**Towing robot for food plants: product brief**

**Who and why**
- Food plants push carts between washed rooms by hand. They want a low, driverless towing vehicle with a flat load deck.
- We build to order, one customer at a time: 12 a year.

**Work**
- Tow an unbraked 300 kg cart and carry 100 kg anywhere on the deck.
- 1.2 m/s alone, 0.8 m/s towing.
- An 8-hour shift per charge, moving about half the time. Site chargers serve 48 V batteries.
- Survive a 1,500 N snatch from the cart.

**Must mate with**
- Drawbar eyes 76 mm inside and 41 mm thick (SAE J847), carried about 315 mm above the floor.

**Space and mass**
- At most 860 mm wide, for 900 mm doors.
- Deck no higher than 400 mm, for loading by hand.
- Turn round, without a cart, in a 1.6 m aisle.
- At most 180 kg.

**Floor and surroundings**
- Wet tiles with 2 % falls to drains; steps of 8 mm up and 12 mm down.
- Wiped daily and hosed at low pressure with detergent.
- Rooms at 25 °C, 40 °C for an hour.

**Safety**
- ISO 3691-4, with personnel detection to PL d. It must notice a person lying down (200 mm high) and stop before contact, cart included.
- An emergency stop within reach on either side of the drawbar.
- A dead vehicle can be pushed away by hand.

**Service**
- A drive tyre is changed on site with hand tools, without stripping the bodywork.

**Cost**
- Build cost at most €25,000 each; one-off tooling at most €2,000.

**Our means**
- Own workshop for metalwork, machining, welding and wiring. Regular suppliers for castings, mouldings, rubber, springs, printed parts, cut sheet, circuit boards, finishing and catalogue components.

## Design

**1. What the train asks of two tyres**

Vehicle, deck load and cart come to about 150 + 100 + 300 = 550 kg. With 2 % rolling resistance, a 2 % slope and a gentle 0.1 m/s² start, the pull is 108 + 108 + 55 = 271 N. On the level, steady towing takes 108 N. Grip is scarcer than power, so the layout must keep weight on the driven wheels.

**2. The axle goes in the middle**

Two driven wheels steer by speed difference, with swivel castors at the corners. An axle 400 mm further back would suit towing, but the front corners would then swing at a radius of about 1.0 m and need a 2.0 m aisle. With the axle at mid-length the hitch ball is the farthest point, at 696 mm, so the vehicle turns in 1.39 m.

**3. Keeping the drive wheels on a bad floor**

Six wheels fixed to one frame would leave a drive wheel hanging over a drain. Each drive wheel therefore shares a rocker with the front castor on its side. The pivot is 310 mm ahead of the axle, and the castor's swivel is 130 mm ahead of the pivot.

- **Travel:** 2° up and 3° down move the axle 10.8 and 16.2 mm against the frame.
- **Spring:** 4.2 mm wire, 7 coils, about 4 N/mm. Shortened from 128 to 66 mm it gives 250 N, or 250 × 390/310 = 315 N at the tyre. The drive's own weight and the castor's reaction bring this to an estimated 455 N per wheel. At full droop the spring still gives about 170 N.
- **Pivot position:** a load on the front edge hangs 535 − 310 = 225 mm ahead of the pivots. The frame's weight behind them must hold it down, which is why they lie so far forward.
- **Strength:** 100 kg on a front corner puts about 1.6 kN on one pivot and 1.0 kN on its castor. With that castor's wheel swung forward, the 12.7 mm castor arm bends at a section 23 mm deep: 1,000 × 110/(12.7 × 23²/6) = 98 MPa. Stainless 304 yields at about 205 MPa.

**4. Drives that fit across the width**

Chains would need grease and guards in a washed room. Instead, each wheel sits on a bought hub gearbox, with its motor in line inboard. The pair spans 660 mm, well inside a door-sized body.

- 1.2 m/s on a 160 mm tyre is 143 rpm. Through 20:1 the motor turns at 2,865 rpm, under its rated 3,000.
- Rated torque is 1.27 × 20 × 0.9 = 22.9 N m per wheel, or 572 N for both. The start needs 10.8 N m per wheel.
- The tyre's middle lies between the two gearbox bearings, so they share its load without overhang.
- The side of the base frame is open for 288 mm beside each wheel. With the side cover off and the vehicle jacked, eight screws free the wheel outwards.

**5. The cart pulls on the top frame**

The hitch is a bought stainless pintle hook; forging our own would break the tooling budget. Its ball is 316 mm above the floor, but a drawbar eye lies in the throat below it, at about 275 mm. That is some 43 mm under the middle of the top frame's 25.4 mm tubes. Two braces carry the plate's tilt, 1,500 × 0.043 = 65 N m, to the next cross beam. Taking the rear tube alone, 1,500 N gives 750 × (272 − 62) = 157 N m and about 120 MPa; the tilt adds about 30 MPa.

**6. A slot for seeing people**

A contact bumper would have to give way by more than a metre: stopping 550 kg from 0.8 m/s with 170 N takes 1.04 m. Two 270° laser scanners at opposite corners look out instead.

Their plane is at 190 mm, under the 200 mm of a person lying down. The body is therefore split into two tiers with an open slot from 175 to 225 mm. This also settles the wheel: a 200 mm tyre would stand in the scan plane.

No sensor reports the cart, so every field is sized for the full train: 2.2 m ahead up to 0.8 m/s and 4.4 m up to 1.2 m/s. Braking is held to 170 N, below the estimated wet grip. The stop buttons sit on the two rear chamfers, either side of the drawbar.

**7. Tube frame, thin skin**

A 12.7 mm chassis plate would weigh about 85 kg by itself, nearly half the allowance. A welded base frame of 31.75 × 1.9 mm tube carries the wheels; four posts carry the top frame and deck. The skin is 1.5 mm polished 304 and the deck 3 mm.

Painted mild steel would be cheaper, but it chips and rusts under hoses and detergent. Pressed covers would need dies; laser-cut, folded sheet needs none.

Welded frames scatter more than folded sheet. The frames are made short, and shims of picked gauge fill the gaps behind covers, bands and belly pan.

**8. Water gets in; the electrics stay dry**

Sealing the whole skin around wheels and scanners is hopeless. The lower bay is open, and battery, power electronics and controls each have a gasketed stainless box that breathes through a membrane. Stacked, the three would reach about 500 mm. The battery therefore lies ahead of the axle and the power box behind it, with the control box above the power box, all under a 335 mm deck.

The sealed power box loses an estimated 36 W. Its finned sink has about 0.145 m² of fin surface; at 8 W/m²K that is a rise of 31 K.

**9. Energy, leads and pushing by hand**

The 51.2 V, 30 Ah pack holds 1,536 Wh. Electronics at about 70 W, plus 125 W of towing for half the time, would last over 11 hours.

Motor and encoder leads hang in bows between rocker and box. Each motor lead crosses to a socket on the far side, for a longer, easier loop. A key switch with its own standby pack releases the brakes of a dead vehicle and blocks the drive meanwhile.

**Making, at 12 a year**

- Skins, boxes, brackets, pads: laser cut from stock gauges, folded where needed, TIG welded, then passivated or polished.
- Frames: sawn and mitred tube, drilled for rivet nuts, with vents for welding.
- Rocker: laser-cut plates. The gearbox seat and bush seats are finished after welding, because heat would pull them out of line.
- Pins, bosses and wheel rims: turned.
- Gaskets: cut from closed-cell sponge.
- Bought: motors, gearboxes, tyres, castors, hitch, battery, scanners, controllers, connectors.

**Assembly and service**

1. Weld the base frame; fit rear castors, buffers and springs.
2. Build each rocker in its clevis on the bench, bolt it under the frame, and fit the wheel.
3. Lower in the power and battery boxes, already wired and shut.
4. Fit out the upper tub, shim and bolt its frame and hitch in, and bolt the tier to the posts.
5. Hang the belly pan, slide on the side covers, and fit shims and end panels.
6. Plug in the leads through the hatch, hang the control box, level the scanners, close the deck.

For service, the control box lifts out to bare the power box.

**Check against the brief**

- **Pull on a 2 % fall:** met on dry floor (910 × 0.4 = 364 N of grip at friction 0.4, with the load over the rear castors, against 271 N). **Missed on wet tiles** at friction 0.2: 210 N against 244 N. A start at 0.1 m/s² would take 271 N. The brief sets no acceleration, so in rooms that its map marks as wet the computer holds starts to 0.05 m/s², which takes 108 + 108 + 28 = 244 N. Up to 30 kg of ballast (see the deck load) raises this to 114 + 114 + 29 = 257 N. Stiffer springs must press the two tyres down with at least 257/0.2 = 1,285 N in all, wherever the load stands; now it is 1,050 N with the load in the middle and 2 × 455 = 910 N with it over the rear castors. They also lift the tail, so springs and ballast have to be sized together. Wet level starts need 108 + 28 = 136 N and should hold; test.
- **Speeds:** met by motor and gearing, 1.2 and 0.8 m/s, at no more than 2,865 of 3,000 rpm. Where falls meet, both speeds must wait for the third scanner, and 1.2 m/s for the cart sensor too.
- **Deck load anywhere:** missed at the very front edge, to be tested elsewhere. At that edge there is little or no margin before the rear castors lift. Ballast over these castors must hold the tail down: each 10 kg, 0.75 m behind the pivots, counters 74 N m of the load's 981 × 0.225 = 221 N m. The stiffer springs lift the tail with at least another (1,285 − 910) × 0.31 = 116 N m. Even 30 kg, or 221 N m, then leaves only 105 N m for braking and for what is missing now, so hard stops with the load on the front edge must be tested before the ballast is settled.
- **Snatch:** the top tube holds at about 150 MPa, tilt included, against a yield of about 205 MPa; hitch welds are to be proof-tested. The vehicle slides, and one pair of castors may unload for a moment.
- **Shift:** to be tested. **48 V charging:** to be checked at each site. The charger must suit a lithium iron phosphate pack (58 V) and have a pilot contact, or the pack's charge relay stays open.
- **Drawbar eye:** size met; the mouth opens to 46 mm for its 41 mm, and the 50 mm ball passes its 76 mm. Height missed: the hook holds it at about 275 mm, not 315 mm. The throat must sit some 40 mm higher, unless the buyer's drawbars may dip that far; to be asked.
- **Width, deck:** met at 775 mm of 860 mm, and 341 mm of 400 mm over the screw heads.
- **Aisle:** to be tested. The body turns in 1.39 m, but the field that guards a turn must fit into the 0.1 m left on each side.
- **Mass:** about 150 kg estimated, to be weighed. Ballast, third scanner and cart sensor must share the 30 kg left.
- **Steps:** missed from a standstill. They are within the drive wheels' travel, but climbing is to be tested. From a standstill against an 8 mm step, the front castors, with an estimated 790 N on them, need about 790 × 0.65 = 510 N, more than the tyres grip. Rolling at 0.8 m/s, the train has 176 J for a lift of 790 × 0.008 = 6 J. Bigger castors don't fit under the frame; could the buyer bevel steps where the vehicle may have to stop? The rear castors are rigid, so one may go light on a twisted floor.
- **Detection and stopping:** missed where two falls meet. PL d, stopping distances and scan height are to be validated. The plane has only 10 mm in hand: a tilt of 0.13° lifts it over 200 mm at 4.4 m, and falls in the floor can do the same. A third safety scanner must look ahead from the front panel, about 100 mm up: where two 2 % falls meet, the floor drops or rises 0.04 × 2,200 = 88 mm within a 2.2 m field, but 176 mm within 4.4 m, where the plane would miss the person or strike the floor. The 12 mm left at 2.2 m allow 0.3° of tilt, to be checked with the load at either end of the deck. This scanner's window, its guard against knocks and its field switching have still to be worked out: the safety controller's eight safe outputs are all taken. Without a cart sensor, the vehicle needs long clear fields even when alone. A safety-rated one must let it run alone at 1.2 m/s on the 2.2 m field; with deck load, ballast and 10 % overspeed, 280 kg then stops in 244/170 = 1.4 m, after 0.3 m of response. How it is to sense the cart, and where it sits at the hitch, have still to be worked out. While it drives forwards, only the flanks are guarded at the rear. No field is shown to cover a cart that cuts in on a bend, or the space behind one that is backed; the first needs a guard, and so does the second unless backing with a cart is locked out. Backwards, the same meeting of falls lifts the rear plane over 200 mm just 0.01/0.04 = 0.25 m past the castors, or 0.1 m behind the skirt. At 0.3 m/s the vehicle would need about 0.13 m to stop, so reversing is held to 0.1 m/s, which takes about 0.03 m.
- **Emergency stops, pushing by hand:** provided; pushing effort to be tested.
- **Hosing and heat:** to be tested. In a 40 °C room the power box's sink may reach 40 + 31 = 71 °C, to be checked against the ratings of drive and converter; the heat in the other two boxes has yet to be calculated. Rubber boots alone would leave the isolator's rear terminals to the hose, so a gasketed cover with cable glands encloses them. The shorter motor lead has an estimated 7 mm of slack at full droop.
- **Tyre change:** met only by swapping the whole wheel; of the bodywork, just one side cover comes off, on four screws. The tyre is pressed on its rim, so each vehicle comes with a spare rim that has its tyre fitted.
- **Cost:** not costed; the build (€25,000) and one-off tooling such as weld jigs (€2,000) must be priced before release. Stock gauges, folded sheet, bought drives and a bought hitch serve it. The third scanner, the cart sensor and the spare wheel come on top.

**Not yet fit for wet falls and people lying down**

The model that follows still lacks the stiffer springs, the ballast, the third scanner and the cart sensor. All four hold up its release, and so do the guarding of the cart, the hook's height and the open question about steps.

design.py (build123d, millimetres) builds the pieces and their assembly, and ends with product, the parts list, where each made piece names the folder of its shop programs. Its other words: bodies: what moves as one, the first standing still; joins: how the copies of a body hold; joints: a tree, each at 0 in the pose drawn; stops: copies that meet at the end of a range; couples: gears, screws, belts and cables; rolls: how it runs on the floor; springs: their two ends; cables: drawn only; order: each copy with the way it comes from, and how far; show: about six seconds of the product at work; along: threaded on before the wire is fixed; carries: the load of its use; yearly: how many are made in a year; spec: the ratings, loads, sizes and flows of such a product; drives: what moves each axis; tools: tool points with their payload. Part 1 of 4:

FILE: design.py
"""Stainless steel towing AGV: two drive wheels and the front castors on sprung rockers, two rear castors, a pintle hook at the rear. +y is forward."""
from math import acos, asin, cos, degrees, dist, radians, sin, sqrt, tan

from build123d import *


# ---- stock gauges; bends have an inner radius of one thickness
SKIN, PAN, WEB, STRIP, GUSSET, PANEL, PLATE, SLAB = 1.52, 1.9, 2.66, 3.04, 4.76, 6.35, 9.53, 12.7
TUBE, TUBE_WALL, TOP_TUBE, TOP_WALL, TUBE_R = 31.75, 1.9, 25.4, 2.1, 3
MITRE, VENT, LEAD_IN = 22.5, 3, 0.5
CLEAR = {3: 3.4, 4: 4.5, 5: 5.5, 6: 6.6, 8: 9, 10: 11, 12: 13.5}
LOOSE = {4: 5.2, 6: 7.5}  # where bends or welds lie between the holes

# ---- lower tier
LOW_Z = 30  # the gap under the skirt, which puts the slot low enough for the scanners
LOW_L, LOW_W, LOW_CUT, LEDGE_Z = 1100, 775, 80, 175
SEAM_X, SEAM_GAP = 240, 0.5
ROW_Z, ROW_PITCH, SEAM_SCREW, SEAM_LOW_Z, SEAM_HIGH_Z = 44, 92, 17, 60, 148
ISOLATOR_X, ISOLATOR_PITCH, ISOLATOR_D, ISOLATOR_DEEP, ISOLATOR_STUD = 160, 58, 42, 40, 11
ISOLATOR_COVER, GLAND_D, GLAND_L = 28, 17, 18  # the length of the cover over its terminals, and the glands for their leads
ISOLATOR_Z = SEAM_HIGH_Z - ISOLATOR_PITCH / 2
WAIST_LAP, WAIST_GAP = 8, 4  # the ledges run in under the waist, so the two tiers need not match closely
WAIST_L, WAIST_W, WAIST_Z = 770, 2 * (SEAM_X + WAIST_LAP), LEDGE_Z + WAIST_GAP

# ---- upper tier
UP_L, UP_W, UP_CUT, UP_Z, DECK_Z = 1070, 710, 65, 225, 335
DECK_SIDE_X, DECK_SIDE_Y, DECK_END_X, POST_Y = 328, (-402, -238, -92, 0, 92, 238, 402), (-222, -117, 117, 222), 320
DECK_END_Y = UP_L / 2 - 24
BAND_SCREW_X, BAND_SCREW_Z = 244, (248, 308)
LAMP_X, LAMP_Z, STOP_Z = 187, 282, 292
BUTTON_D, BUTTON_HOLE, BUTTON_DEPTH, STOP_STROKE = 22, 22.3, 48, 4  # IEC 60947-5-1 panel hole
BUZZER_Y, SERVICE_Y, CHARGE_Y, RELEASE_Y, SERVICE_Z, SOCKET_DEPTH, SOCKET_PROUD = 15, 65, 346, 420, 275, 26, 3  # on the right band, inside the skirt's outline
ANTENNA_X, ANTENNA_Y, ANTENNA_D = 120, 290, 12  # one on the front band and one on the right
HATCH_L, HATCH_W = 744, 340  # opening in the tray
DECK_FOAM, NUT_FLANGE, SKIRT_FLANGE = 2.4, 1.6, 0.8
RIVET_NUT = {4: (6, 9, 10.5), 6: (9, 13, 15), 10: (13, 18, 20)}  # body, flange, length

# ---- hitch: u runs aft from the band, v up from the middle of the flange
HITCH_Z, HITCH_PITCH, HITCH_FLANGE = 276, (85.7, 44.5), (110, 74, 12)  # standard four-bolt pintle flange
BALL_AT, BALL_D = (136, 40), 50  # ISO 1103 ball
HORN_R, HORN_D, HITCH_W, NECK_W, HITCH_PLAY = 43, 34, 42, 22, 0.2  # mouth and throat pass an SAE J847 eye, 76 inside and 41 thick
HORN_AT = (BALL_AT[0] - HORN_R, 0)
BEAD_D, BEAD_OUT, BEAD_ARC = 20, 11, (25, 115)  # the forged bead on each flank of the horn: its size, how far out it lies, its start and sweep
JAW_AT, JAW_OPEN, JAW_HEEL, PAWL_AT, PAWL_OPEN, PAWL_TAIL, PAWL_TIP, NOTCH_V = (38, -5), 41, 36, (68, 36), 22, 22, (78, 58), (29, 35)
PAWL_SPRING, PAWL_SPRING_V, PAWL_SPRING_D = (74, 97), 46, 6  # its two seats
LOCK_AT, LOCK_D, LOCK_OUT, DETENT_D, DETENT_PROUD = (90, 29), 6, 55, 3, 0.7

# ---- frames
FRAME_TOP = LEDGE_Z - SKIN
FRAME_Z, FRAME_UNDER = FRAME_TOP - TUBE / 2, FRAME_TOP - TUBE
SKIRT_SHIM, BELLY_SHIM, FOOT_SHIM, SHIM_EDGE = STRIP, SKIN, PAN, 7
RING_L, RING_W = (size - 2 * (SKIN + SKIRT_SHIM + SKIRT_FLANGE) - TUBE for size in (LOW_L, LOW_W))  # on the tubes' middle lines
BELLY_L, BELLY_W = (size - 2 * (SKIN + BELLY_SHIM + SKIRT_FLANGE) for size in (LOW_L, LOW_W))
RING_CUT = LOW_CUT - TUBE / 2 * (2 - sqrt(2))
RAIL_X, OUTRIGGER_Y, BEAM_Y = 180, 160, 370
POST_X = RAIL_X - TUBE
CAP_L, CAP_W, CAP_PITCH = 80, 38, 56
BELLY_Z, BELLY_H, BELLY_CUT = 33.5, 36, 76
WHEEL_BAY, MOTOR_BAY = (200, 290), (80, 76)  # from x outward, and length: each wheel slides off its hub through its bay, and each motor droops into its own
TOP_Z = DECK_Z - STRIP - NUT_FLANGE
TOP_UNDER = TOP_Z - TOP_TUBE
TOP_L, TOP_W, TOP_CUT = UP_L - 2 * (SKIN + SLAB) - TOP_TUBE, 2 * DECK_SIDE_X, 56
POST_Z0, POST_Z1 = BELLY_Z + PAN + FOOT_SHIM + PLATE, TOP_UNDER - GUSSET - PLATE
LUG_Z0, LUG_Z1, LUG_W, BRACE_X = 233, TOP_Z - TUBE_R, 30, 62
TRAY_Z = UP_Z + SKIN

# ---- running gear
# Each rocker has a drive wheel behind its pivot and a front castor ahead of it; a spring on its tail presses the wheel down. The frame stands on the
# pivots and the rear castors. The pivots lie well forward, since a load on the deck's front edge tips the frame over them:
# the weight behind them must hold the rear castors down.
WHEEL_D, WHEEL_W, TRACK, RATIO = 160, 50, 600, 20
GROOVE_W, GROOVE_DEEP, RIB_PITCH, TREAD_BLOCKS = 2.5, 3, 11, 30
AXLE_Z = WHEEL_D / 2
CASTOR_X, CASTOR_Y, CASTOR_D, CASTOR_TRAIL, CASTOR_PITCH, CASTOR_ROOM = 265, 440, 100, 35, (80, 60), 182
CASTOR_H, CASTOR_PAD, ROCKER_PAD = FRAME_UNDER - PLATE, (110, 170), (106, 90)
ARM_X, ARM_L, ARM_HUB_R, ARM_EYE_R, ARM_TAIL, ARM_NOSE = 260, 310, 58, 27, 130, 160  # ARM_X: the swing arm's outer face; ARM_L: from the axle to the pivot
ARM_BUMP, ARM_DROOP = 2, 3  # the tyre follows the floor 12 up and 19 down
LAP_Y, JIG_HOLES, JIG_D = 90, ((110, 0), (ARM_NOSE, 0)), 10  # the castor arm laps the swing arm; two pins line them up for welding
TONGUE_W, TONGUE_L = 36, 80  # the rocker pad's reach back from the swivel
BOSS_X, BOSS_L, BOSS_D, BOSS_NECK, BUSH_D, BUSH_PRESS, BUSH_FLANGE, END_PLAY = 230, 70, 34, 32, 23, 0.08, 1.5, 0.5
BOSS_STEP = ARM_X + SLAB - BOSS_X
BUSH_PLAY = 0.05  # over the nominal bore once pressed in: E10 in an H7 seat, ISO 3547
PIN_D, PIN_PLAY, PIN_X, PIN_L, SLOT_W, SLOT_DEEP = 20, 0.05, 216, 106, 3.3, 4  # axle keeper after DIN 15058
CLEVIS_X, CLEVIS_GAP, CLEVIS_L, CLEVIS_PITCH, CLEVIS_TAB, CLEVIS_Z = BOSS_X + BOSS_L / 2, BOSS_L + 2 * (BUSH_FLANGE + END_PLAY), 86, (48, 60), 30, FRAME_UNDER - 2 * PLATE
SLOT_AT = CLEVIS_X + CLEVIS_GAP / 2 + PLATE - PIN_X
KEEPER_PITCH, KEEPER_UP = 28, 19
SPRING_X, SPRING_Y, SPRING_D, SPRING_WIRE, SPRING_COILS, SPRING_FREE, SPRING_L = 223, -80, 50, 4.2, 7, 128, 66
SHELF_Z, SHELF_W, SHELF_HOLE, SEAT_T, SEAT_BORE, CUP_T, PILOT_D, PILOT_H = 73, 54, 20, 3, 16, 7, 40.5, 8
SPRING_Z, SEAT_SPIGOT, TOMMY_D, TOMMY_DEEP = SHELF_Z + SEAT_T, (SHELF_HOLE - 0.3, 4.5), 4, 8
ROD_L, DROOP_D = 150, 30
BRACKET_Z = FRAME_TOP - TUBE_R - PLATE
BUFFER_Y, BUFFER_D, BUFFER_H = -108, 25, 15
BUMP, DROOP = radians(ARM_BUMP), radians(ARM_DROOP)
TAIL_TOP = (BRACKET_Z - BUFFER_H - AXLE_Z - (ARM_L - BUFFER_Y + BUFFER_D / 2) * tan(BUMP)) * cos(BUMP)
DROOP_Z = AXLE_Z + (SHELF_Z - GUSSET - AXLE_Z) / cos(DROOP) - (ARM_L - SPRING_Y + DROOP_D / 2) * tan(DROOP)

# ---- drive unit, along its axis from the arm's outer face
SPIGOT_D, SPIGOT_L, GEAR_PCD, CARRIER_T = 80, 22, 96, 11
HUB_D, HUB_PCD, HUB_FLANGE_D, HUB_BACK, HUB_FACE, HUB_END = 86, 102, 114, 13, 23, 70
BEARING, BEARING_AT, SEAL_D = (55, 72, 9), (21, 47), 60  # 6811
RIM_D, RIM_RECESS, RIM_WEB, RIM_LIP_D, RIM_LIP, TYRE_BAND_D, TYRE_PRESS = 128, 116, 16, 132, 2.5, 134, 0.09
RIM_0 = TRACK / 2 - WHEEL_W / 2 - ARM_X
RIM_1 = RIM_0 + WHEEL_W
MOTOR_W, MOTOR_PCD, MOTOR_PILOT, MOTOR_FLANGE, SHAFT_D, SHAFT_L = 60, 70, 50, 8, 14, 30  # 60 mm servo flange
STATOR_L, BRAKE_L, ENCODER_L = 90, 35, 25
MOTOR_SEAL_D, MOTOR_GROOVE_W = 53, 2.1  # an O-ring in the gearbox's face seals the motor flange

# ---- battery and power box
CRADLE_Y, CRADLE_L, CRADLE_W, CRADLE_PITCH, CRADLE_LIP = 164, 228, 326, 85, 13
CRADLE_TOP, CRADLE_FLOOR = FRAME_TOP + NUT_FLANGE + PAN, 42.5
BOX_Y, BOX_L, BOX_W, MOUNT_PITCH, MOUNT_H, SPACER_H, LID_H, LID_GAP = -185, 310, 180, (276, 146), 15, 109, 14, 1
BONDED_SEAL, BONDED_LIP = (8.4, 11, 1), 1.3  # on each mount's stud, under the box: a steel ring, and the height of its rubber lip when free
BOX_Z = CRADLE_FLOOR + MOUNT_H + BONDED_SEAL[2]
LID_FOAM, LID_SQUEEZED, SPACER_AF, SPACER_TAP, WELD_GAP = 6, 4, 12.7, 14, 0.1
BOX_H = SKIN + PANEL + SPACER_H - LID_SQUEEZED
POWER_Z = BOX_Z + SKIN + PANEL
PACK_BOX, PACK_PITCH, PACK_SPACER_H = (314, 218), (286, 150), 170
BATTERY, BATTERY_FOOT, TERMINAL_Y, CHARGE_PLUG_Y, DATA_X = (268, 200, 130), 4, 40, 60, 60
BATTERY_Z = BOX_Z + SKIN
PACK_BOX_H = SKIN + BATTERY_FOOT + PACK_SPACER_H - LID_SQUEEZED
FUSES, FUSE_PITCH, FUSE_STUD = ((-82, -20), (60, 20)), 66, 18  # main and charge
RELIEF_Z, RELIEF_OUT, RELIEF_DROP, RELIEF_BORE = 95, 24, 55, 14  # the relief valve blows down through the belly pan
SEAL_T, SEAL_SQUEEZED, RING_SEAT = 1.5, 1.2, 10.3
DRIVE_Y, DRIVE, DRIVE_PITCH, EAR = -159, (218, 116, 40), (206, 90), 4
ROW_Y, CONTACTOR_X, CONTACTOR_PITCH, CONTACTOR_H, CONVERTER_X, CONVERTER_PITCH, CONVERTER_H = -247, (88, 23), 49, 55, -65, 96, 32
FLANK_X, FLANK_PITCH, TERMINALS_H, RESISTOR_H = 130, 84, 20, 14  # the terminal strip on the left, the precharge resistor on the right
SINK, SINK_PITCH, SINK_GAP = (248, 150, 4), (226, 90), 5  # the heat sink's base under the power box, its studs, and the air round its fins
FINS, FIN_PITCH, FIN_T, FIN_H = 23, 9, 2, 21

# ---- both boxes are wired and shut on the bench; every lead reaches them by a keyed socket and an angled plug
SHELLS = {"Signal": (16, 12, 16, 22, 26), "Pole": (16, 14, 20, 22, 32), "Motor": (20, 23, 26, 42, 42)}  # barrel, nose, plug, its reach from the wall, its tail
SHELL_BACK, SHELL_FLANGE, SHELL_NOSE, SEAL_LAND, SOCKET_Z, PACK_SOCKET_Z = 8, 2.5, 12, 3, 143, 204
BOX_SOCKETS = {  # shell, wall (1 front, -1 rear), x, z, and the lean of the plug's tail from upright toward +x
    "motor 1": ("Motor", 1, -108, SOCKET_Z, 60), "motor -1": ("Motor", 1, 108, SOCKET_Z, -90),  # each crosses to the far side, for a long, easy loop
    "encoder 1": ("Signal", 1, 34, SOCKET_Z, 180), "encoder -1": ("Signal", 1, -34, SOCKET_Z, 180), "minus": ("Pole", 1, 0, SOCKET_Z, 0),
    **{name: ("Signal", -1, 30 * k - 115, SOCKET_Z, 0) for k, name in enumerate(("release", "control", "supply", "can", "speed"))},
    "plus": ("Pole", -1, CONTACTOR_X[0] + 10, POWER_Z + CONTACTOR_H + 5, -90)}
LEAD_BOWS = {"motor 1": (-20, 0, 46), "motor -1": (10, 5, 26), "encoder 1": (-26, 0, -26), "encoder -1": (26, 0, -26)}  # the middle of each lead to a rocker, off the straight line
BOX_BREATHER_X, CONTROL_BREATHER_X = 45, -60  # membranes, so that a box that cools draws in air and no water
PACK_SOCKETS = {"pack plus": ("Pole", -1, FUSES[0][0] - FUSE_STUD, PACK_SOCKET_Z, -90), "pack minus": ("Pole", -1, 0, PACK_SOCKET_Z, 0), "data": ("Signal", -1, DATA_X, PACK_SOCKET_Z, 0),
                "charge": ("Motor", 1, FUSES[1][0] + FUSE_STUD, PACK_SOCKET_Z, 0)}

# ---- controls
CONTROL_Y, CONTROL_BOX_Z, CONTROL_L, CONTROL_W, CONTROL_PITCH, CONTROL_SPACER_H, STUD_L = -179, 182, 260, 176, (212, 146), 135, 12
CONTROL_Z, CONTROL_H = CONTROL_BOX_Z + SKIN + WEB, SKIN + WEB + CONTROL_SPACER_H - LID_SQUEEZED
HANGER_X, HANGER_PITCH, HANGER_L, HANGER_H, HANGER_Z = 186, 110, 140, 30, TRAY_Z + NUT_FLANGE
ENTRY, ENTRY_WINDOW, ENTRY_PITCH, ENTRY_X, ENTRY_Z, ENTRY_STEP, ENTRY_ROW, LEAD_D = (96, 62, 10), (70, 46), 84, 54, 268, 14, 16, 5
COMPUTER_X, COMPUTER_Y, COMPUTER, COMPUTER_PITCH = 241, 180, (110, 140, 50), (90, 154)
SAFETY, END_CLAMP, DIN_PITCH, DIN_H = (112.5, 100, 121), (5, 44, 28), 70, 7.5
DIN_X, DIN_Z, UPRIGHT_H = -119, CONTROL_Z + CONTROL_SPACER_H / 2, 95
CLINCH_NUT, STANDOFF = (5.4, 7.9, 0.9, 2), (4.2, 10)  # shank, body and their heights; shank and length
BOARD_X, BOARD, BOARD_PITCH = 66, (110, 80, 1.6), (100, 70)
BOARD_PLUGS = {"J1": (-42, -22), "J2": (-12, 32), "J3": (-20, -32), "J4": (-44, -2), "J5": (-44, 18), "J6": (32, -24)}
BOARD_USB_X, BOARD_R = 24, 3
STANDBY_AT, STANDBY, STANDBY_PITCH = (200, 455), (50, 60, 58), 74

# ---- scanners: ISO 3691-4 asks for PL d, and for a plane under 200 to find a person lying down. Each head dips into a notch of the ledge
SCANNER_X, SCANNER_Y, SCAN_Z = 279, -428, 190
SCANNER_W, SCANNER_H, SCANNER_CASE, SCANNER_EYE, SCANNER_HEAD, SCANNER_PITCH = 80, 95, 50, 67, 72, (56, 40)  # a compact type 3 scanner, IEC 61496-3
SCANNER_FOOT = SCAN_Z + SCANNER_EYE
BRIDGE_L, BRIDGE_W, LEVELLERS = 128, 72, ((56, 0), (-56, 26), (-56, -26))  # nuts on three screws set the height and level the plane
SCANNER_HOLE, SCANNER_NOTCH, COLLAR_W, COLLAR_T = SCANNER_W + 6, SCANNER_HEAD + 6, SCANNER_W + 17, 4


# ---------------------------------------------------------------- patterns and sections
def grid(dx, dy, x=0, y=0):
    return [(x + a * dx / 2, y + b * dy / 2) for a in (1, -1) for b in (1, -1)]


def bolt_circle(pcd, count, start=0):
    return [(pcd / 2 * cos(a), pcd / 2 * sin(a)) for a in (radians(start + 360 * k / count) for k in range(count))]


def polar(centre, r, angle):
    return (centre[0] + r * cos(radians(angle)), centre[1] + r * sin(radians(angle)))


def octagon(length, width, cut, inset=0):
    """A rectangle with cut corners, anticlockwise from the right end of the rear edge."""
    x, y, c = width / 2 - inset, length / 2 - inset, cut - inset * (2 - sqrt(2))
    return [(x - c, -y), (x, c - y), (x, y - c), (x - c, y), (c - x, y), (-x, y - c), (-x, c - y), (c - x, -y)]


def bent(middle, t, plane=Plane.XY):
    """The section of a sheet t thick along a middle line, with an inner radius t at each corner."""
    with BuildLine() as path:
        FilletPolyline(*middle, radius=1.5 * t)
    with BuildSketch(plane) as section:
        with BuildLine():
            for edge in path.edges():
                for side in (t / 2, -t / 2):
                    a, m, b = (edge @ s + (edge % s).rotate(Axis.Z, 90) * side for s in (0, 0.5, 1))
                    Line(a, b) if edge.geom_type == GeomType.LINE else ThreePointArc(a, m, b)
            for end, near in (middle[:2], middle[:-3:-1]):
                across = (Vector(near) - Vector(end)).normalized().rotate(Axis.Z, 90) * t / 2
                Line(Vector(end) - across, Vector(end) + across)
        make_face()
    return section.sketch


def outline(points, plane=Plane.XY, radius=0):
    with BuildSketch(plane) as sketch:
        with BuildLine():
            Polyline(*points, close=True)
        make_face()
        if radius:
            fillet(sketch.vertices(), radius)
    return sketch.sketch


def turned(*profile):
    """A half section of (radius, z) points, to revolve about Z."""
    return outline(profile, Plane.XZ)


def circles(d, points, plane=Plane.XY):
    with BuildSketch(plane) as sketch:
        with Locations(*points):
            Circle(d / 2)
    return sketch.sketch


def pierce(d, points, plane=Plane.XY, reach=20):
    """Round holes through what lies within reach of the plane."""
    extrude(circles(d, points, plane), amount=reach, both=True, mode=Mode.SUBTRACT)


def sink_window(y, z):
    """The opening through which the heat sink's fins reach the air under the robot."""
    with BuildSketch(Plane.XY.offset(z)) as window:
        with Locations((0, y)):
            RectangleRounded((FINS - 1) * FIN_PITCH + FIN_T + 2 * SINK_GAP, SINK[1] + 2 * SINK_GAP, SINK_GAP)
    return window.sketch


def block(size, x=0, y=0, z=0, mode=Mode.ADD):
    with Locations((x, y, z)):
        Box(*size, align=(Align.CENTER, Align.CENTER, Align.MIN), mode=mode)


def across_y(y):
    """The upright plane at y, with x and z as its coordinates."""
    return Plane.XZ.offset(-y)


SIDES = (1, -1)
CASTORS = grid(2 * CASTOR_X, 2 * CASTOR_Y)
POSTS = grid(2 * POST_X, 2 * POST_Y)
DECK_SCREWS = [(s * DECK_SIDE_X, y) for s in SIDES for y in DECK_SIDE_Y] + [(x, s * DECK_END_Y) for s in SIDES for x in DECK_END_X]
LIFT_POINTS = grid(2 * DECK_SIDE_X, 2 * POST_Y)
BAND_SCREWS = [(s * BAND_SCREW_X, z) for s in SIDES for z in BAND_SCREW_Z]
HITCH_BOLTS = grid(*HITCH_PITCH, y=HITCH_Z)
PANEL_SCREWS = [(k * ROW_PITCH, ROW_Z) for k in range(-2, 3)] + [(s * (SEAM_X - SEAM_SCREW), z) for s in SIDES for z in (SEAM_LOW_Z, SEAM_HIGH_Z)]
COVER_SCREWS = [(s * (SEAM_X + SEAM_SCREW), z) for s in SIDES for z in (SEAM_LOW_Z, SEAM_HIGH_Z)]
SKIRT_SCREWS = PANEL_SCREWS + COVER_SCREWS
ISOLATOR_SCREWS = grid(ISOLATOR_PITCH, ISOLATOR_PITCH, ISOLATOR_X, ISOLATOR_Z)
BELLY_NUTS = [(s, x, z) for s in SIDES for x, z in SKIRT_SCREWS if z < SEAM_HIGH_Z]  # the end, x and z
SKIRT_NUTS = [(s, x, z) for s, screws in ((1, SKIRT_SCREWS), (-1, SKIRT_SCREWS + ISOLATOR_SCREWS)) for x, z in screws if z == SEAM_HIGH_Z]
CRADLE_SCREWS = [(s * RAIL_X, k * CRADLE_PITCH) for s in SIDES for k in (-1, 0, 1)]
RAIL_NUTS = [(x, y + s * CRADLE_Y) for s in SIDES for x, y in CRADLE_SCREWS]
MOUNTS = grid(*MOUNT_PITCH, y=BOX_Y)
SINK_STUDS = grid(*SINK_PITCH, y=BOX_Y)
PACK_MOUNTS = grid(*PACK_PITCH, y=CRADLE_Y)
FUSE_SCREWS = [(x + s * FUSE_PITCH / 2, y) for x, y in FUSES for s in SIDES]
POWER_SCREWS = grid(*DRIVE_PITCH, y=DRIVE_Y) + grid(2 * FLANK_X, FLANK_PITCH, y=BOX_Y) + [(x + s * p / 2, ROW_Y) for x, p in [*((x, CONTACTOR_PITCH) for x in CONTACTOR_X), (CONVERTER_X, CONVERTER_PITCH)] for s in SIDES]
GEAR_SCREWS, HUB_SCREWS, MOTOR_SCREWS = bolt_circle(GEAR_PCD, 6, 30), bolt_circle(HUB_PCD, 8), bolt_circle(MOTOR_PCD, 4, 45)
KEEPER_SCREWS = [(s * KEEPER_PITCH / 2, KEEPER_UP) for s in SIDES]
CLEVIS_SCREWS = grid(*CLEVIS_PITCH)
CONTROL_STUDS = grid(*CONTROL_PITCH, y=CONTROL_Y)
CONTROL_SCREWS = grid(2 * HANGER_X, HANGER_PITCH, y=CONTROL_Y)
COMPUTER_SCREWS = grid(*COMPUTER_PITCH, COMPUTER_X, COMPUTER_Y)
STANDBY_SCREWS = [(STANDBY_AT[0], STANDBY_AT[1] + s * STANDBY_PITCH / 2) for s in SIDES]
RELIEF_Y = CRADLE_Y + PACK_BOX[1] / 2 + SEAL_SQUEEZED + RELIEF_OUT


def scanner_place(s, z=0):
    """Rear right (1) or front left (-1), with its y toward the middle of the robot."""
    return Location((s * SCANNER_X, s * SCANNER_Y, z), (0, 0, 135 - 90 * s))


LEVELLER_SCREWS = [tuple((scanner_place(s) * Pos(*p)).position)[:2] for p in LEVELLERS for s in SIDES]


def stop_plane(side):
    """The middle of a rear chamfer, facing out."""
    return Plane((side * (UP_W - UP_CUT) / 2, (UP_CUT - UP_L) / 2, STOP_Z), x_dir=(1, side, 0), z_dir=(side, -1, 0))


# ---------------------------------------------------------------- skin
def make_deck():
    with BuildPart() as deck:
        extrude(outline(octagon(UP_L, UP_W, UP_CUT), radius=2 * SKIN), amount=STRIP)
        pierce(CLEAR[6], DECK_SCREWS)
        pierce(CLEAR[10], LIFT_POINTS)
    return deck.part


def make_deck_gasket():
    with BuildPart() as gasket:
        with BuildSketch():
            add(outline(octagon(UP_L, UP_W, UP_CUT, 0.2), radius=2 * SKIN))  # out over the band's upper edge
            Polygon(*octagon(TOP_L, TOP_W, TOP_CUT, TOP_TUBE / 2 + 2), align=None, mode=Mode.SUBTRACT)
            with GridLocations(0, POST_Y, 1, 3):
                Rectangle(TOP_W, TOP_TUBE)
        extrude(amount=DECK_FOAM)
        pierce(RIVET_NUT[6][1] + 1, DECK_SCREWS)
        pierce(RIVET_NUT[10][1] + 1, LIFT_POINTS)
    return gasket.part


def band(side):
    """Half of the upper band. The halves are butt welded behind the hitch and at the front, and ground flush."""
    corners = [(side * x, y) for x, y in octagon(UP_L, UP_W, UP_CUT, SKIN / 2)[:4]]
    rear, front = across_y(-UP_L / 2), across_y(UP_L / 2)
    with BuildPart() as half:
        section = bent([(0, corners[0][1]), *corners, (0, corners[3][1])], SKIN, Plane.XY.offset(UP_Z))
        extrude(section, amount=TOP_Z - UP_Z, dir=(0, 0, 1))
        pierce(CLEAR[8], BAND_SCREWS, rear)
        pierce(CLEAR[8], BAND_SCREWS, front)
        pierce(CLEAR[12], HITCH_BOLTS, rear)
        pierce(BUTTON_HOLE, [(side * LAMP_X, LAMP_Z)], rear)
        pierce(BUTTON_HOLE, [(0, 0)], stop_plane(side))
        if side > 0:
            flank = Plane.YZ.offset(UP_W / 2)
            pierce(BUTTON_HOLE, [(y, SERVICE_Z) for y in (BUZZER_Y, SERVICE_Y, CHARGE_Y, RELEASE_Y)], flank)
            pierce(ANTENNA_D + 0.3, [(ANTENNA_Y, SERVICE_Z)], flank)
            pierce(ANTENNA_D + 0.3, [(ANTENNA_X, SERVICE_Z)], front)
    return half.part


def make_right_band():
    return band(1)


def make_left_band():
    return band(-1)


def make_tray():
    with BuildPart() as tray:
        with BuildSketch():
            add(outline(octagon(UP_L, UP_W, UP_CUT, SKIN + 0.1), radius=2))
            RectangleRounded(HATCH_W, HATCH_L, 12, mode=Mode.SUBTRACT)
            with Locations(*(scanner_place(s) for s in SIDES)):
                RectangleRounded(SCANNER_HOLE, SCANNER_HOLE, 10, mode=Mode.SUBTRACT)
        extrude(amount=SKIN)
        pierce(CLEAR[4], COMPUTER_SCREWS + STANDBY_SCREWS)
        pierce(CLEAR[5], LEVELLER_SCREWS)
        pierce(RIVET_NUT[6][0], CONTROL_SCREWS)
    return tray.part


def make_waist():  # half of the wall
    x, y = (WAIST_W - SKIN) / 2, (WAIST_L - SKIN) / 2
    with BuildPart() as wall:
        extrude(bent([(x, 0), (x, y), (-x, y), (-x, 0)], SKIN), amount=UP_Z - WAIST_Z, dir=(0, 0, 1))
    return wall.part


def make_skirt_side():
    corners = octagon(LOW_L, LOW_W, LOW_CUT, SKIN / 2)[:4]
    x = SEAM_X + SEAM_GAP / 2
    with BuildPart() as skirt:
        section = bent([(x, corners[0][1]), *corners, (x, corners[3][1])], SKIN, Plane.XY.offset(LOW_Z))
        extrude(section, amount=FRAME_TOP - LOW_Z, dir=(0, 0, 1))
        for end in SIDES:
            pierce(LOOSE[4], COVER_SCREWS, across_y(end * LOW_L / 2))
    return skirt.part


def make_skirt_ledge():
    with BuildPart() as ledge:
        with BuildSketch():
            add(outline(octagon(LOW_L, LOW_W, LOW_CUT), radius=2 * SKIN))
            split(bisect_by=Plane.YZ.offset(SEAM_X + SEAM_GAP / 2))
            with Locations((SCANNER_X, SCANNER_Y)):  # open inward, so that the cover slides off past the scanner
                Circle(SCANNER_NOTCH / 2, mode=Mode.SUBTRACT)
                Rectangle(SCANNER_NOTCH, SCANNER_NOTCH, align=(Align.MAX, Align.CENTER), mode=Mode.SUBTRACT)
        extrude(amount=SKIN)
    return ledge.part


def folded_box(length, width, height):
    """An open box of skin sheet, floor on z = 0."""
    # Its walls meet corner to corner; the short welds that close these corners are left out
    with BuildPart() as box:
        for plane, span, run in ((Plane.XZ, length, width), (Plane.YZ, width, length)):
            x = (span - SKIN) / 2
            extrude(bent([(-x, height), (-x, SKIN / 2), (x, SKIN / 2), (x, height)], SKIN, plane), amount=run / 2 - 2 * SKIN, both=True)
            with BuildSketch(plane):
                with Locations((-x, height / 2 + SKIN), (x, height / 2 + SKIN)):
                    Rectangle(SKIN, height - 2 * SKIN)
            extrude(amount=run / 2 - SKIN - 0.2, both=True)
    return box.part


def end_panel(rear):
    """Drawn at the rear; the front one is turned round."""
    y, z = (SKIN - LOW_L) / 2, LEDGE_Z - SKIN / 2
    face = across_y(y)
    with BuildPart() as panel:
        extrude(bent([(y, LOW_Z), (y, z), (WAIST_LAP - WAIST_L / 2, z)], SKIN, Plane.YZ), amount=SEAM_X - SEAM_GAP / 2, both=True)
        pierce(LOOSE[4], PANEL_SCREWS, face)
        if rear:
            pierce(CLEAR[4], ISOLATOR_SCREWS, face)
            pierce(ISOLATOR_D + 1, [(ISOLATOR_X, ISOLATOR_Z)], face)
    return panel.part


def make_rear_panel():
    return end_panel(True)


def make_front_panel():
    return end_panel(False)


def make_belly_pan():
    length, width, z = BELLY_L, BELLY_W, BELLY_Z + PAN / 2
    with BuildPart() as belly:
        extrude(outline(octagon(length - 4 * PAN, width - 4 * PAN, BELLY_CUT), Plane.XY.offset(BELLY_Z)), amount=PAN)
        for plane, span, run in ((Plane.XZ, width, length), (Plane.YZ, length, width)):
            x, top = (span - PAN) / 2, BELLY_Z + BELLY_H
            extrude(bent([(-x, top), (-x, z), (x, z), (x, top)], PAN, plane), amount=run / 2 - 2 * PAN - BELLY_CUT, both=True)
        with BuildSketch(Plane.XY.offset(z)):
            with Locations(*CASTORS):
                Circle(CASTOR_ROOM / 2)
            for start, span in (WHEEL_BAY, MOTOR_BAY):
                with GridLocations(2 * start + width / 2, 0, 2, 1):
                    RectangleRounded(width / 2, span, 20)
        extrude(amount=BELLY_H, both=True, mode=Mode.SUBTRACT)
        extrude(sink_window(BOX_Y, z), amount=PAN, both=True, mode=Mode.SUBTRACT)
        pierce(40, [(0, RELIEF_Y)], Plane.XY.offset(z))
        pierce(LOOSE[6], POSTS, Plane.XY.offset(z))
        pierce(12, grid(160, 2 * POST_Y) + [(0, 0)], Plane.XY.offset(z))  # drains
        for end in SIDES:
            pierce(RIVET_NUT[4][0], [(x, z) for s, x, z in BELLY_NUTS if s == end], across_y(end * length / 2))
    return belly.part


def shim(screws, t):
    """A strip behind a row of skirt screws, given by their x and z."""
    (x0, x1), (z0, z1) = ((min(v) - SHIM_EDGE, max(v) + SHIM_EDGE) for v in zip(*screws))
    with BuildPart() as strip:
        extrude(outline([(x0, z0), (x1, z0), (x1, z1), (x0, z1)], radius=3), amount=t)
        pierce(LOOSE[4], screws)
    return strip.part


def make_skirt_shim():
    """Its gauge, 1.5 to 4.8, is picked to fill what the frame leaves inside a side cover. It runs on behind the end panel and the isolator."""
    return shim([(x, 0) for s, x, z in SKIRT_NUTS if s < 0 < x], SKIRT_SHIM)


def make_belly_shim():
    """Its gauge, 1.2 to 1.9, is picked to fill what the pan leaves inside the side covers."""
    return shim([(x, z - ROW_Z) for s, x, z in BELLY_NUTS if s > 0], BELLY_SHIM)


# ---------------------------------------------------------------- frames
RAIL_Y = (RING_L / 2 - BEAM_Y) / 2  # its middle: it runs from the castor beam to the front end
SQUARE, MITRED = (0, 0), (MITRE, MITRE)
TUBES = {  # length on the middle line, width, height, wall, the mitres at its start and end
    "base side": (RING_L / 2 - RING_CUT - OUTRIGGER_Y, TUBE, TUBE, TUBE_WALL, (MITRE, 45)),
    "base end": (RING_W - 2 * RING_CUT, TUBE, TUBE, TUBE_WALL, MITRED),
    "base corner": (RING_CUT * sqrt(2), TUBE, TUBE, TUBE_WALL, MITRED),
    "castor beam": (RING_W - TUBE, TUBE, TUBE, TUBE_WALL, SQUARE),
    "rail": (RING_L / 2 + BEAM_Y - TUBE, TUBE, TUBE, TUBE_WALL, SQUARE),
    "outrigger": (RING_W / 2 - RAIL_X - TUBE / 2, TUBE, TUBE, TUBE_WALL, (0, 45)),
    "pivot beam": (RING_W / 2 - RAIL_X - TUBE, TUBE, TUBE, TUBE_WALL, SQUARE),
    "post": (POST_Z1 - POST_Z0, TUBE, TUBE, TUBE_WALL, SQUARE),
    "top side": (TOP_L - 2 * TOP_CUT, TOP_TUBE, TOP_TUBE, TOP_WALL, MITRED),
    "top end": (TOP_W - 2 * TOP_CUT, TOP_TUBE, TOP_TUBE, TOP_WALL, MITRED),
    "top corner": (TOP_CUT * sqrt(2), TOP_TUBE, TOP_TUBE, TOP_WALL, MITRED),
    "top beam": (TOP_W - TOP_TUBE, TOP_TUBE, TOP_TUBE, TOP_WALL, SQUARE),
}


def tube(name, top=(), outside=(), vent=False, aside=0):
    """A tube along X whose +Y side is the long one. Holes for rivet nuts: top, (d, [x]) in the upper wall at y = aside; outside, (x, z) in the long side."""
    length, w, h, wall, mitres = TUBES[name]
    x, (start, end) = length / 2, (w * tan(radians(mitre)) for mitre in mitres)
    with BuildPart() as bar:
        with BuildSketch(Plane.YZ):
            RectangleRounded(w, h, TUBE_R)
            RectangleRounded(w - 2 * wall, h - 2 * wall, TUBE_R - wall, mode=Mode.SUBTRACT)
        extrude(amount=x + max(start, end), both=True)
        if any(mitres):
            extrude(outline([(start - x, -w), (x - end, -w), (x + end, w), (-x - start, w)]), amount=h, both=True, mode=Mode.INTERSECT)
        for d, places in top:
            pierce(d, [(x, aside) for x in places], Plane.XY.offset(h / 2), 2 * wall)
        if outside:
            pierce(RIVET_NUT[4][0], outside, across_y(w / 2), 2 * wall)
        if vent:
            pierce(VENT, [(0, 0)], Plane.XY.offset(-h / 2), 2 * wall)
    return bar.part


def make_base_side():
    return tube("base side")


def make_front_end():
    return tube("base end", outside=[(x, z - FRAME_Z) for s, x, z in SKIRT_NUTS if s > 0], vent=True)


def make_rear_end():
    return tube("base end", outside=[(-x, z - FRAME_Z) for s, x, z in SKIRT_NUTS if s < 0], vent=True)


def make_base_corner():
    return tube("base corner")


def make_castor_beam():
    return tube("castor beam", vent=True)


def make_rail():
    return tube("rail", top=[(RIVET_NUT[6][0], [y - RAIL_Y for x, y in RAIL_NUTS if x > 0])], vent=True)


def make_outrigger():
    return tube("outrigger")


def make_pivot_beam():
    return tube("pivot beam", vent=True)


def make_post():
    """Its vent faces inboard, away from the rail."""
    return tube("post", vent=True)


def make_top_side():
    return tube("top side", top=[(RIVET_NUT[6][0], DECK_SIDE_Y), (RIVET_NUT[10][0], (-POST_Y, POST_Y))], vent=True)


def make_top_end():
    return tube("top end", top=[(RIVET_NUT[6][0], DECK_END_X)], aside=DECK_END_Y - TOP_L / 2)


def make_top_corner():
    return tube("top corner")


def make_top_beam():
    return tube("top beam", vent=True)


def plate(length, width, t, *holes, radius=5):
    """A rectangular plate on z = 0; holes: (diameter, places)."""
    with BuildPart() as flat:
        with BuildSketch():
            RectangleRounded(length, width, radius)
        extrude(amount=t)
        for d, places in holes:
            pierce(d, places)
    return flat.part


def make_castor_pad():
    """It spans from the castor beam to the rear end."""
    return plate(*CASTOR_PAD, PLATE, (8, grid(*CASTOR_PITCH)), radius=8)


def make_pivot_pad():
    return plate(CLEVIS_GAP, CLEVIS_L, PLATE, (8, CLEVIS_SCREWS))


def make_post_cap():
    return plate(CAP_W, CAP_L, PLATE, (8, [(0, s * CAP_PITCH / 2) for s in SIDES]))


def make_post_foot():
    """Tapped after welding, from the template of the skirt's nuts."""
    return plate(CAP_W, CAP_W, PLATE, (6, [(0, 0)]))


def make_foot_shim():
    """Its gauge, 0.9 to 3, is picked to hang the belly pan at its height under the frame's top, where the ledges lie."""
    return plate(CAP_W, CAP_W, FOOT_SHIM, (LOOSE[6], [(0, 0)]))


def make_beam_pad():
    """Its holes are 3 oversize, for the scatter of two weldments."""
    return plate(CAP_W, CAP_L, GUSSET, (CLEAR[10], [(0, s * CAP_PITCH / 2) for s in SIDES]))


LUG_MID = (LUG_Z0 + LUG_Z1) / 2


def make_band_lug():
    """Welded along its top and its flanks, clear of the upper thread."""
    return plate(LUG_W, LUG_Z1 - LUG_Z0, PLATE, (8, [(0, z - LUG_MID) for z in BAND_SCREW_Z]))


def make_band_shim():
    """Its gauge is picked to fill what the welded frame leaves inside the band."""
    return plate(LUG_W, LUG_Z1 - LUG_Z0, STRIP, (CLEAR[8], [(0, z - LUG_MID) for z in BAND_SCREW_Z]))


def make_hitch_plate():
    return plate(2 * BRACE_X + 20, LUG_Z1 - LUG_Z0, SLAB, (12, [(x, z - LUG_MID) for x, z in HITCH_BOLTS]))


def make_hitch_brace():
    reach, deep = TOP_L / 2 + TOP_TUBE - POST_Y, TOP_UNDER - LUG_Z0 - 6
    with BuildPart() as brace:
        extrude(outline([(0, 0), (0, -deep), (30, -deep), (reach, -20), (reach, 0)]), amount=GUSSET)
    return brace.part


def make_clevis_plate():
    """Its notches set the gap between the lugs. Its holes are 2 oversize, to set the wheel's toe."""
    with BuildPart() as clevis:
        add(plate(CLEVIS_GAP + 2 * PLATE, CLEVIS_L, PLATE, (10, CLEVIS_SCREWS)))
        for s in SIDES:
            block((2 * PLATE, CLEVIS_TAB + 0.2, PLATE), x=s * (CLEVIS_GAP / 2 + PLATE), mode=Mode.SUBTRACT)
    return clevis.part


def make_pivot_lug():
    """Its tab stands in a notch of the clevis plate. The welded clevis is reamed in line on the bench, and countersunk from outside."""
    half, under = 26, CLEVIS_Z - AXLE_Z
    with BuildPart() as lug:
        with BuildSketch():
            Circle(half)
            Rectangle(2 * half, under, align=(Align.CENTER, Align.MIN))
            Rectangle(CLEVIS_TAB, under + PLATE - 1, align=(Align.CENTER, Align.MIN))
        extrude(amount=PLATE)
        pierce(5, KEEPER_SCREWS)
        with Locations((0, 0, PLATE)):
            CounterSinkHole(PIN_D / 2, PIN_D / 2 + LEAD_IN, counter_sink_angle=90)
    return lug.part


def make_spring_bracket():
    """Its origin is on the spring rod; the rail and the outrigger each carry one edge."""
    x0, x1, y0, y1 = RAIL_X + TUBE / 2 - SPRING_X, ARM_X + 8 - SPRING_X, TUBE / 2 - OUTRIGGER_Y - SPRING_Y, 22
    with BuildPart() as bracket:
        extrude(outline([(x0, y0), (x1, y0), (x1, -15), (15, y1), (x0, y1)], radius=3), amount=PLATE)
        pierce(10, [(0, 0)])
        pierce(6, [(ARM_X - PLATE / 2 - SPRING_X, BUFFER_Y - SPRING_Y)])
    return bracket.part


# ---------------------------------------------------------------- suspension and wheels
def make_swing_arm():
    """x forward and y up from the axle."""
    lean = asin((ARM_HUB_R - ARM_EYE_R) / ARM_NOSE)
    flank = [(x + r * sin(lean), r * cos(lean)) for x, r in ((0, ARM_HUB_R), (ARM_NOSE, ARM_EYE_R))]
    under = SHELF_Z - GUSSET - AXLE_Z - 8
    with BuildPart() as arm:
        with BuildSketch() as shape:
            Circle(ARM_HUB_R)
            with Locations((ARM_NOSE, 0)):
                Circle(ARM_EYE_R)
            Polygon(*[(x, -y) for x, y in flank], *flank[::-1], align=None)
            Polygon((-ARM_TAIL, under), (0, under), (0, TAIL_TOP), (-ARM_TAIL, TAIL_TOP), align=None)
            fillet([v for v in shape.vertices() if v.X < -ARM_HUB_R / 3 and abs(v.Y) > 1], 6)
        extrude(amount=PLATE)
        pierce(SPIGOT_D, [(0, 0)])
        chamfer(arm.edges().filter_by(GeomType.CIRCLE).filter_by(lambda e: abs(e.radius - SPIGOT_D / 2) < 0.01), LEAD_IN)
        pierce(CLEAR[6], GEAR_SCREWS)
        pierce(JIG_D, JIG_HOLES)
    return arm.part


def make_castor_arm():
    """The rocker's beam, seal welded on the swing arm's outer face: x forward and y up from the pivot. Its neck rises between the clevis and the castor's sweep."""
    swivel, top, tail, neck = CASTOR_Y - ARM_L, CASTOR_H - AXLE_Z, LAP_Y - ARM_L, CLEVIS_L / 2 + 6
    nose = swivel - ROCKER_PAD[1] / 2 - 3
    with BuildPart() as arm:
        with BuildSketch() as shape:
            Polygon((tail, -16), (15, -ARM_EYE_R), (60, 15), (nose, 27), (nose, top), (swivel - TONGUE_L + 4, top), (neck, top - 17), (tail, 16), align=None)
            fillet([v for v in shape.vertices() if v.Y < top - 1], 8)
        extrude(amount=SLAB)
        pierce(BOSS_NECK + 0.3, [(0, 0)])
        pierce(JIG_D, [(x - ARM_L, y) for x, y in JIG_HOLES])
    return arm.part


def make_rocker_pad():
    """Carries a front castor; its tongue is welded on the castor arm."""
    x, y = ROCKER_PAD[0] / 2, ROCKER_PAD[1] / 2
    with BuildPart() as pad:
        extrude(outline([(x, -y), (x, y), (-x, y), (-x, -y), (-TONGUE_W / 2, -TONGUE_L), (TONGUE_W / 2, -TONGUE_L)], radius=13), amount=PLATE)
        pierce(8, grid(*CASTOR_PITCH))
    return pad.part


def make_spring_shelf():
    reach = ARM_X - PLATE - SPRING_X
    with BuildPart() as shelf:
        with BuildSketch():
            Circle(SHELF_W / 2)
            Rectangle(reach, SHELF_W, align=(Align.MIN, Align.CENTER))
        extrude(amount=GUSSET)
        pierce(SHELF_HOLE, [(0, 0)])
    return shelf.part


def make_pivot_boss():
    """Its shoulder stops on the castor arm's outer face. The bush seats are reamed H7 after welding."""
    bore, neck, r, step, c = BUSH_D / 2, BOSS_NECK / 2, BOSS_D / 2, BOSS_STEP, LEAD_IN
    with BuildPart() as boss:
        revolve(turned((bore + c, 0), (neck - c, 0), (neck, c), (neck, step), (r, step), (r, BOSS_L - c), (r - c, BOSS_L), (bore + c, BOSS_L), (bore, BOSS_L - c), (bore, c)))
    return boss.part


def make_pivot_pin():
    r = (PIN_D - PIN_PLAY) / 2
    with BuildPart() as pin:
        Cylinder(r, PIN_L, align=(Align.CENTER, Align.CENTER, Align.MIN))
        chamfer(pin.edges().filter_by(GeomType.CIRCLE), 2 * LEAD_IN)
        block((PIN_D, 2 * SLOT_DEEP, SLOT_W), y=PIN_D / 2, z=SLOT_AT, mode=Mode.SUBTRACT)
    return pin.part


def make_keeper():
    low = PIN_D / 2 - SLOT_DEEP + 0.15
    with BuildPart() as keeper:
        extrude(outline([(-23, low), (23, low), (23, KEEPER_UP + 9), (-23, KEEPER_UP + 9)], radius=3), amount=STRIP)
        pierce(CLEAR[5], KEEPER_SCREWS)
    return keeper.part


def make_spring():
    with BuildPart() as spring:
        with BuildSketch():
            Circle(SPRING_D / 2)
            Circle(SPRING_D / 2 - SPRING_WIRE, mode=Mode.SUBTRACT)
        extrude(amount=SPRING_L)
    return spring.part


def make_spring_cup():
    """Tapped M10; a tommy bar in its rim turns it to set the wheel load."""
    r, p, c = SPRING_D / 2, PILOT_D / 2, LEAD_IN
    with BuildPart() as cup:
        revolve(turned((5, -PILOT_H), (p - 2 * c, -PILOT_H), (p, 2 * c - PILOT_H), (p, 0), (r, 0), (r, CUP_T - c), (r - c, CUP_T), (5, CUP_T)))
        with BuildPart(mode=Mode.PRIVATE) as drill:
            revolve(turned((0, r + 1), (TOMMY_D / 2, r + 1), (TOMMY_D / 2, r - TOMMY_DEEP), (0, r - TOMMY_DEEP - 0.3 * TOMMY_D)))
        with Locations((0, 0, CUP_T / 2)):
            with PolarLocations(0, 4):
                add(drill.part, rotation=(0, 90, 0), mode=Mode.SUBTRACT)
    return cup.part

def make_spring_seat():
    bore, s, r, p, c = SEAT_BORE / 2, SEAT_SPIGOT[0] / 2, SPRING_D / 2, PILOT_D / 2, LEAD_IN
    low, top = -SEAT_SPIGOT[1], SEAT_T + PILOT_H
    with BuildPart() as seat:
        revolve(turned((bore, low), (s - c, low), (s, low + c), (s, 0), (r, 0), (r, SEAT_T), (p, SEAT_T), (p, top - 2 * c), (p - 2 * c, top), (bore, top)))
    return seat.part


def make_droop_stop():
    """Tapped M10, with flats for a 27 mm spanner."""
    with BuildPart() as stop:
        with BuildSketch():
            Circle(DROOP_D / 2)
            Rectangle(26.8, DROOP_D + 2, mode=Mode.INTERSECT)
        extrude(amount=PLATE)
        pierce(10, [(0, 0)])
    return stop.part


def make_wheel_rim():
    """Centred H7 on the gear housing, against its flange. The tyre is pressed over a knurl as far as the lip."""
    bore, recess, r, web, c = HUB_D / 2, RIM_RECESS / 2, RIM_D / 2, HUB_FACE + RIM_WEB, 2 * LEAD_IN
    with BuildPart() as rim:
        revolve(turned((recess, RIM_0 - RIM_LIP), (RIM_LIP_D / 2, RIM_0 - RIM_LIP), (RIM_LIP_D / 2, RIM_0), (r, RIM_0), (r, RIM_1 - c), (r - c, RIM_1), (recess, RIM_1), (recess, web),
                       (bore, web), (bore, HUB_FACE + c), (bore + c, HUB_FACE), (recess, HUB_FACE)))
        pierce(CLEAR[6], HUB_SCREWS, Plane.XY.offset(HUB_FACE))
    return rim.part


def make_tyre():
    """Three round grooves and the cross grooves of its shoulders drain the tread; the two middle ribs run unbroken."""
    middle, floor = (RIM_0 + RIM_1) / 2, WHEEL_D / 2 - GROOVE_DEEP
    with BuildPart() as tyre:
        revolve(turned((TYRE_BAND_D / 2, RIM_0), (WHEEL_D / 2, RIM_0 + 2), (WHEEL_D / 2, RIM_1 - 2), (TYRE_BAND_D / 2, RIM_1)))
        fillet(tyre.edges().filter_by(GeomType.CIRCLE).group_by(SortBy.RADIUS)[-1], 5)
        with BuildSketch(Plane.XZ):
            with Locations((WHEEL_D / 2, middle)):
                with GridLocations(0, RIB_PITCH, 1, 3):
                    Rectangle(2 * GROOVE_DEEP, GROOVE_W)
        revolve(mode=Mode.SUBTRACT)
        for s in SIDES:
            with BuildSketch(Plane.XY.offset(middle + s * RIB_PITCH)):
                with PolarLocations(floor + 0.5, TREAD_BLOCKS, start_angle=(2 + s) * 90 / TREAD_BLOCKS):
                    Rectangle(GROOVE_DEEP, GROOVE_W, align=(Align.MIN, Align.CENTER))
            extrude(amount=s * WHEEL_W / 2, mode=Mode.SUBTRACT)
    return tyre.part


def ring(bore, outside, width, z=0):
    with BuildPart() as part:
        revolve(turned((bore / 2, z), (outside / 2, z), (outside / 2, z + width), (bore / 2, z + width)))
    return part.part


def make_tyre_band():
    with BuildPart() as hoop:
        add(ring(RIM_D - TYRE_PRESS, TYRE_BAND_D, WHEEL_W, RIM_0))
        chamfer(hoop.edges().filter_by(GeomType.CIRCLE).group_by(SortBy.RADIUS)[0], 2 * LEAD_IN)
    return hoop.part


def make_bush():
    """Drawn free: pressing it in closes its bore by the interference."""
    bore, r, c = (PIN_D + BUSH_PLAY + BUSH_PRESS) / 2, (BUSH_D + BUSH_PRESS) / 2, LEAD_IN
    with BuildPart() as bush:
        revolve(turned((bore + c, -BUSH_FLANGE), (14, -BUSH_FLANGE), (15, 1 - BUSH_FLANGE), (15, 0), (r, 0), (r, 19), (r - c, 20), (bore, 20), (bore, c - BUSH_FLANGE)))
    return bush.part


def make_buffer():
    with BuildPart() as buffer:
        revolve(turned((0, -BUFFER_H), (BUFFER_D / 2, -BUFFER_H), (BUFFER_D / 2, 0), (3, 0), (3, 9), (0, 9)))
    return buffer.part


# Hub gearbox: the carrier stands on the arm, the housing turns on two ball bearings.
BEARING_SPLIT = (BEARING[0] + BEARING[1]) / 2


def make_gear_carrier():
    s, seat, land, (near, far) = SPIGOT_D / 2 - 0.01, BEARING[0] / 2, SEAL_D / 2, BEARING_AT
    with BuildPart() as carrier:
        revolve(turned((MOTOR_PILOT / 2, -SPIGOT_L), (s - 1, -SPIGOT_L), (s, 1 - SPIGOT_L), (s, 0), (54, 0), (54, CARRIER_T), (land, CARRIER_T), (land, near), (seat, near), (seat, far + BEARING[2]),
                       (land, far + BEARING[2]), (land, 60), (7.6, 60), (7.6, 16), (15, 16), (15, 4 - SPIGOT_L), (MOTOR_PILOT / 2, 4 - SPIGOT_L)))
        pierce(6, GEAR_SCREWS, reach=CARRIER_T)
        pierce(5, MOTOR_SCREWS, Plane.XY.offset(-SPIGOT_L), 12)
        add(ring(MOTOR_SEAL_D, MOTOR_SEAL_D + 2 * MOTOR_GROOVE_W, SEAL_SQUEEZED, -SPIGOT_L), mode=Mode.SUBTRACT)
    return carrier.part


def make_gear_housing():
    r, bore, flange, (near, far) = HUB_D / 2 - 0.01, BEARING[1] / 2, HUB_FLANGE_D / 2, BEARING_AT
    with BuildPart() as housing:
        revolve(turned((bore, HUB_BACK), (flange, HUB_BACK), (flange, HUB_FACE), (r, HUB_FACE), (r, HUB_END - 1), (r - 1, HUB_END), (0, HUB_END), (0, 62), (bore, 62),
                       (bore, far), (bore - 2, far), (bore - 2, near + BEARING[2]), (bore, near + BEARING[2])))
        pierce(6, HUB_SCREWS, Plane.XY.offset(HUB_FACE))
    return housing.part


def make_sun_shaft():
    mouth, floor = 6 - SPIGOT_L, SHAFT_L - SPIGOT_L + 1
    with BuildPart() as sun:
        revolve(turned((SHAFT_D / 2 + LEAD_IN, mouth), (14, mouth), (14, 15.9), (7.5, 15.9), (7.5, 60.1), (10, 60.1), (10, 61), (0, 61), (0, floor), (SHAFT_D / 2, floor), (SHAFT_D / 2, mouth + LEAD_IN)))
        block((5, 4.6, floor - mouth), y=SHAFT_D / 2, z=mouth, mode=Mode.SUBTRACT)  # keyway, DIN 6885
    return sun.part


def make_wheel_seal():
    lip, r, z = SEAL_D / 2 + 0.05, BEARING[1] / 2, HUB_BACK
    with BuildPart() as seal:
        revolve(turned((lip, z), (r, z), (r, z + 7), (r - 2, z + 7), (r - 2, z + 2), (lip + 1.5, z + 2), (lip + 1.5, z + 6), (lip, z + 6)))
    return seal.part


# Servo motor: z = 0 is its flange face.
def motor_section(z):
    with BuildSketch(Plane.XY.offset(z)) as section:
        Rectangle(MOTOR_W, MOTOR_W)
        with Locations(*grid(MOTOR_W, MOTOR_W)):
            RectangleRounded(23, 23, 5, mode=Mode.SUBTRACT)
    return section.sketch


MOTOR_PLUG = (39, -STATOR_L - 20)  # height over the axis, and where the cable leaves
MOTOR_END = STATOR_L + BRAKE_L + ENCODER_L


def make_motor_stator():
    with BuildPart() as stator:
        with BuildSketch():
            RectangleRounded(MOTOR_W, MOTOR_W, 5)
        extrude(amount=-MOTOR_FLANGE)
        extrude(motor_section(0), amount=-STATOR_L)
        extrude(circles(MOTOR_PILOT - 0.02, [(0, 0)]), amount=3)
        revolve(turned((0, 3), (8, 3), (8, -2), (17.5, -2), (17.5, -13), (16, -13), (16, -78), (15, -78), (15, -87), (6, -87), (6, -STATOR_L), (0, -STATOR_L)), mode=Mode.SUBTRACT)
        pierce(CLEAR[5], MOTOR_SCREWS, reach=MOTOR_FLANGE)
    return stator.part


def make_motor_rotor():
    tail = 8 - MOTOR_END
    with BuildPart() as rotor:
        revolve(turned((0, SHAFT_L), (SHAFT_D / 2 - LEAD_IN, SHAFT_L), (SHAFT_D / 2, SHAFT_L - LEAD_IN), (SHAFT_D / 2, 3), (7.47, 3), (7.47, -13.1), (9, -13.1), (9, -20), (15.5, -20), (15.5, -70),
                       (7, -70), (7, -77.9), (4.97, -77.9), (4.97, tail), (0, tail)))
        block((5, 4, 20), y=SHAFT_D / 2, z=8)  # key 5 x 5
    return rotor.part


def make_motor_brake():
    with BuildPart() as brake:
        extrude(motor_section(-STATOR_L), amount=-BRAKE_L)
        pierce(10.2, [(0, 0)], reach=MOTOR_END)
        block((22, 18, 20), y=MOTOR_PLUG[0], z=MOTOR_PLUG[1])  # outlet of the power and brake lead
    return brake.part


def make_motor_encoder():
    with BuildPart() as encoder:
        extrude(motor_section(-STATOR_L - BRAKE_L), amount=-ENCODER_L)
        pierce(10.2, [(0, 0)], reach=MOTOR_END - 6)
        block((16, 14, 8), z=-MOTOR_END - 8)  # outlet of the signal lead
    return encoder.part


# Swivel castor: z = 0 is the top of its plate.
CASTOR_AXLE = CASTOR_D / 2 - CASTOR_H


def make_castor_plate():
    with BuildPart() as top:
        with BuildSketch():
            RectangleRounded(105, 85, 10)
        extrude(amount=-4)
        revolve(turned((0, -4), (36, -4), (36, -10), (8, -10), (8, -20.1), (14, -20.1), (14, -24), (0, -24)))
        pierce(CLEAR[8], grid(*CASTOR_PITCH))
    return top.part
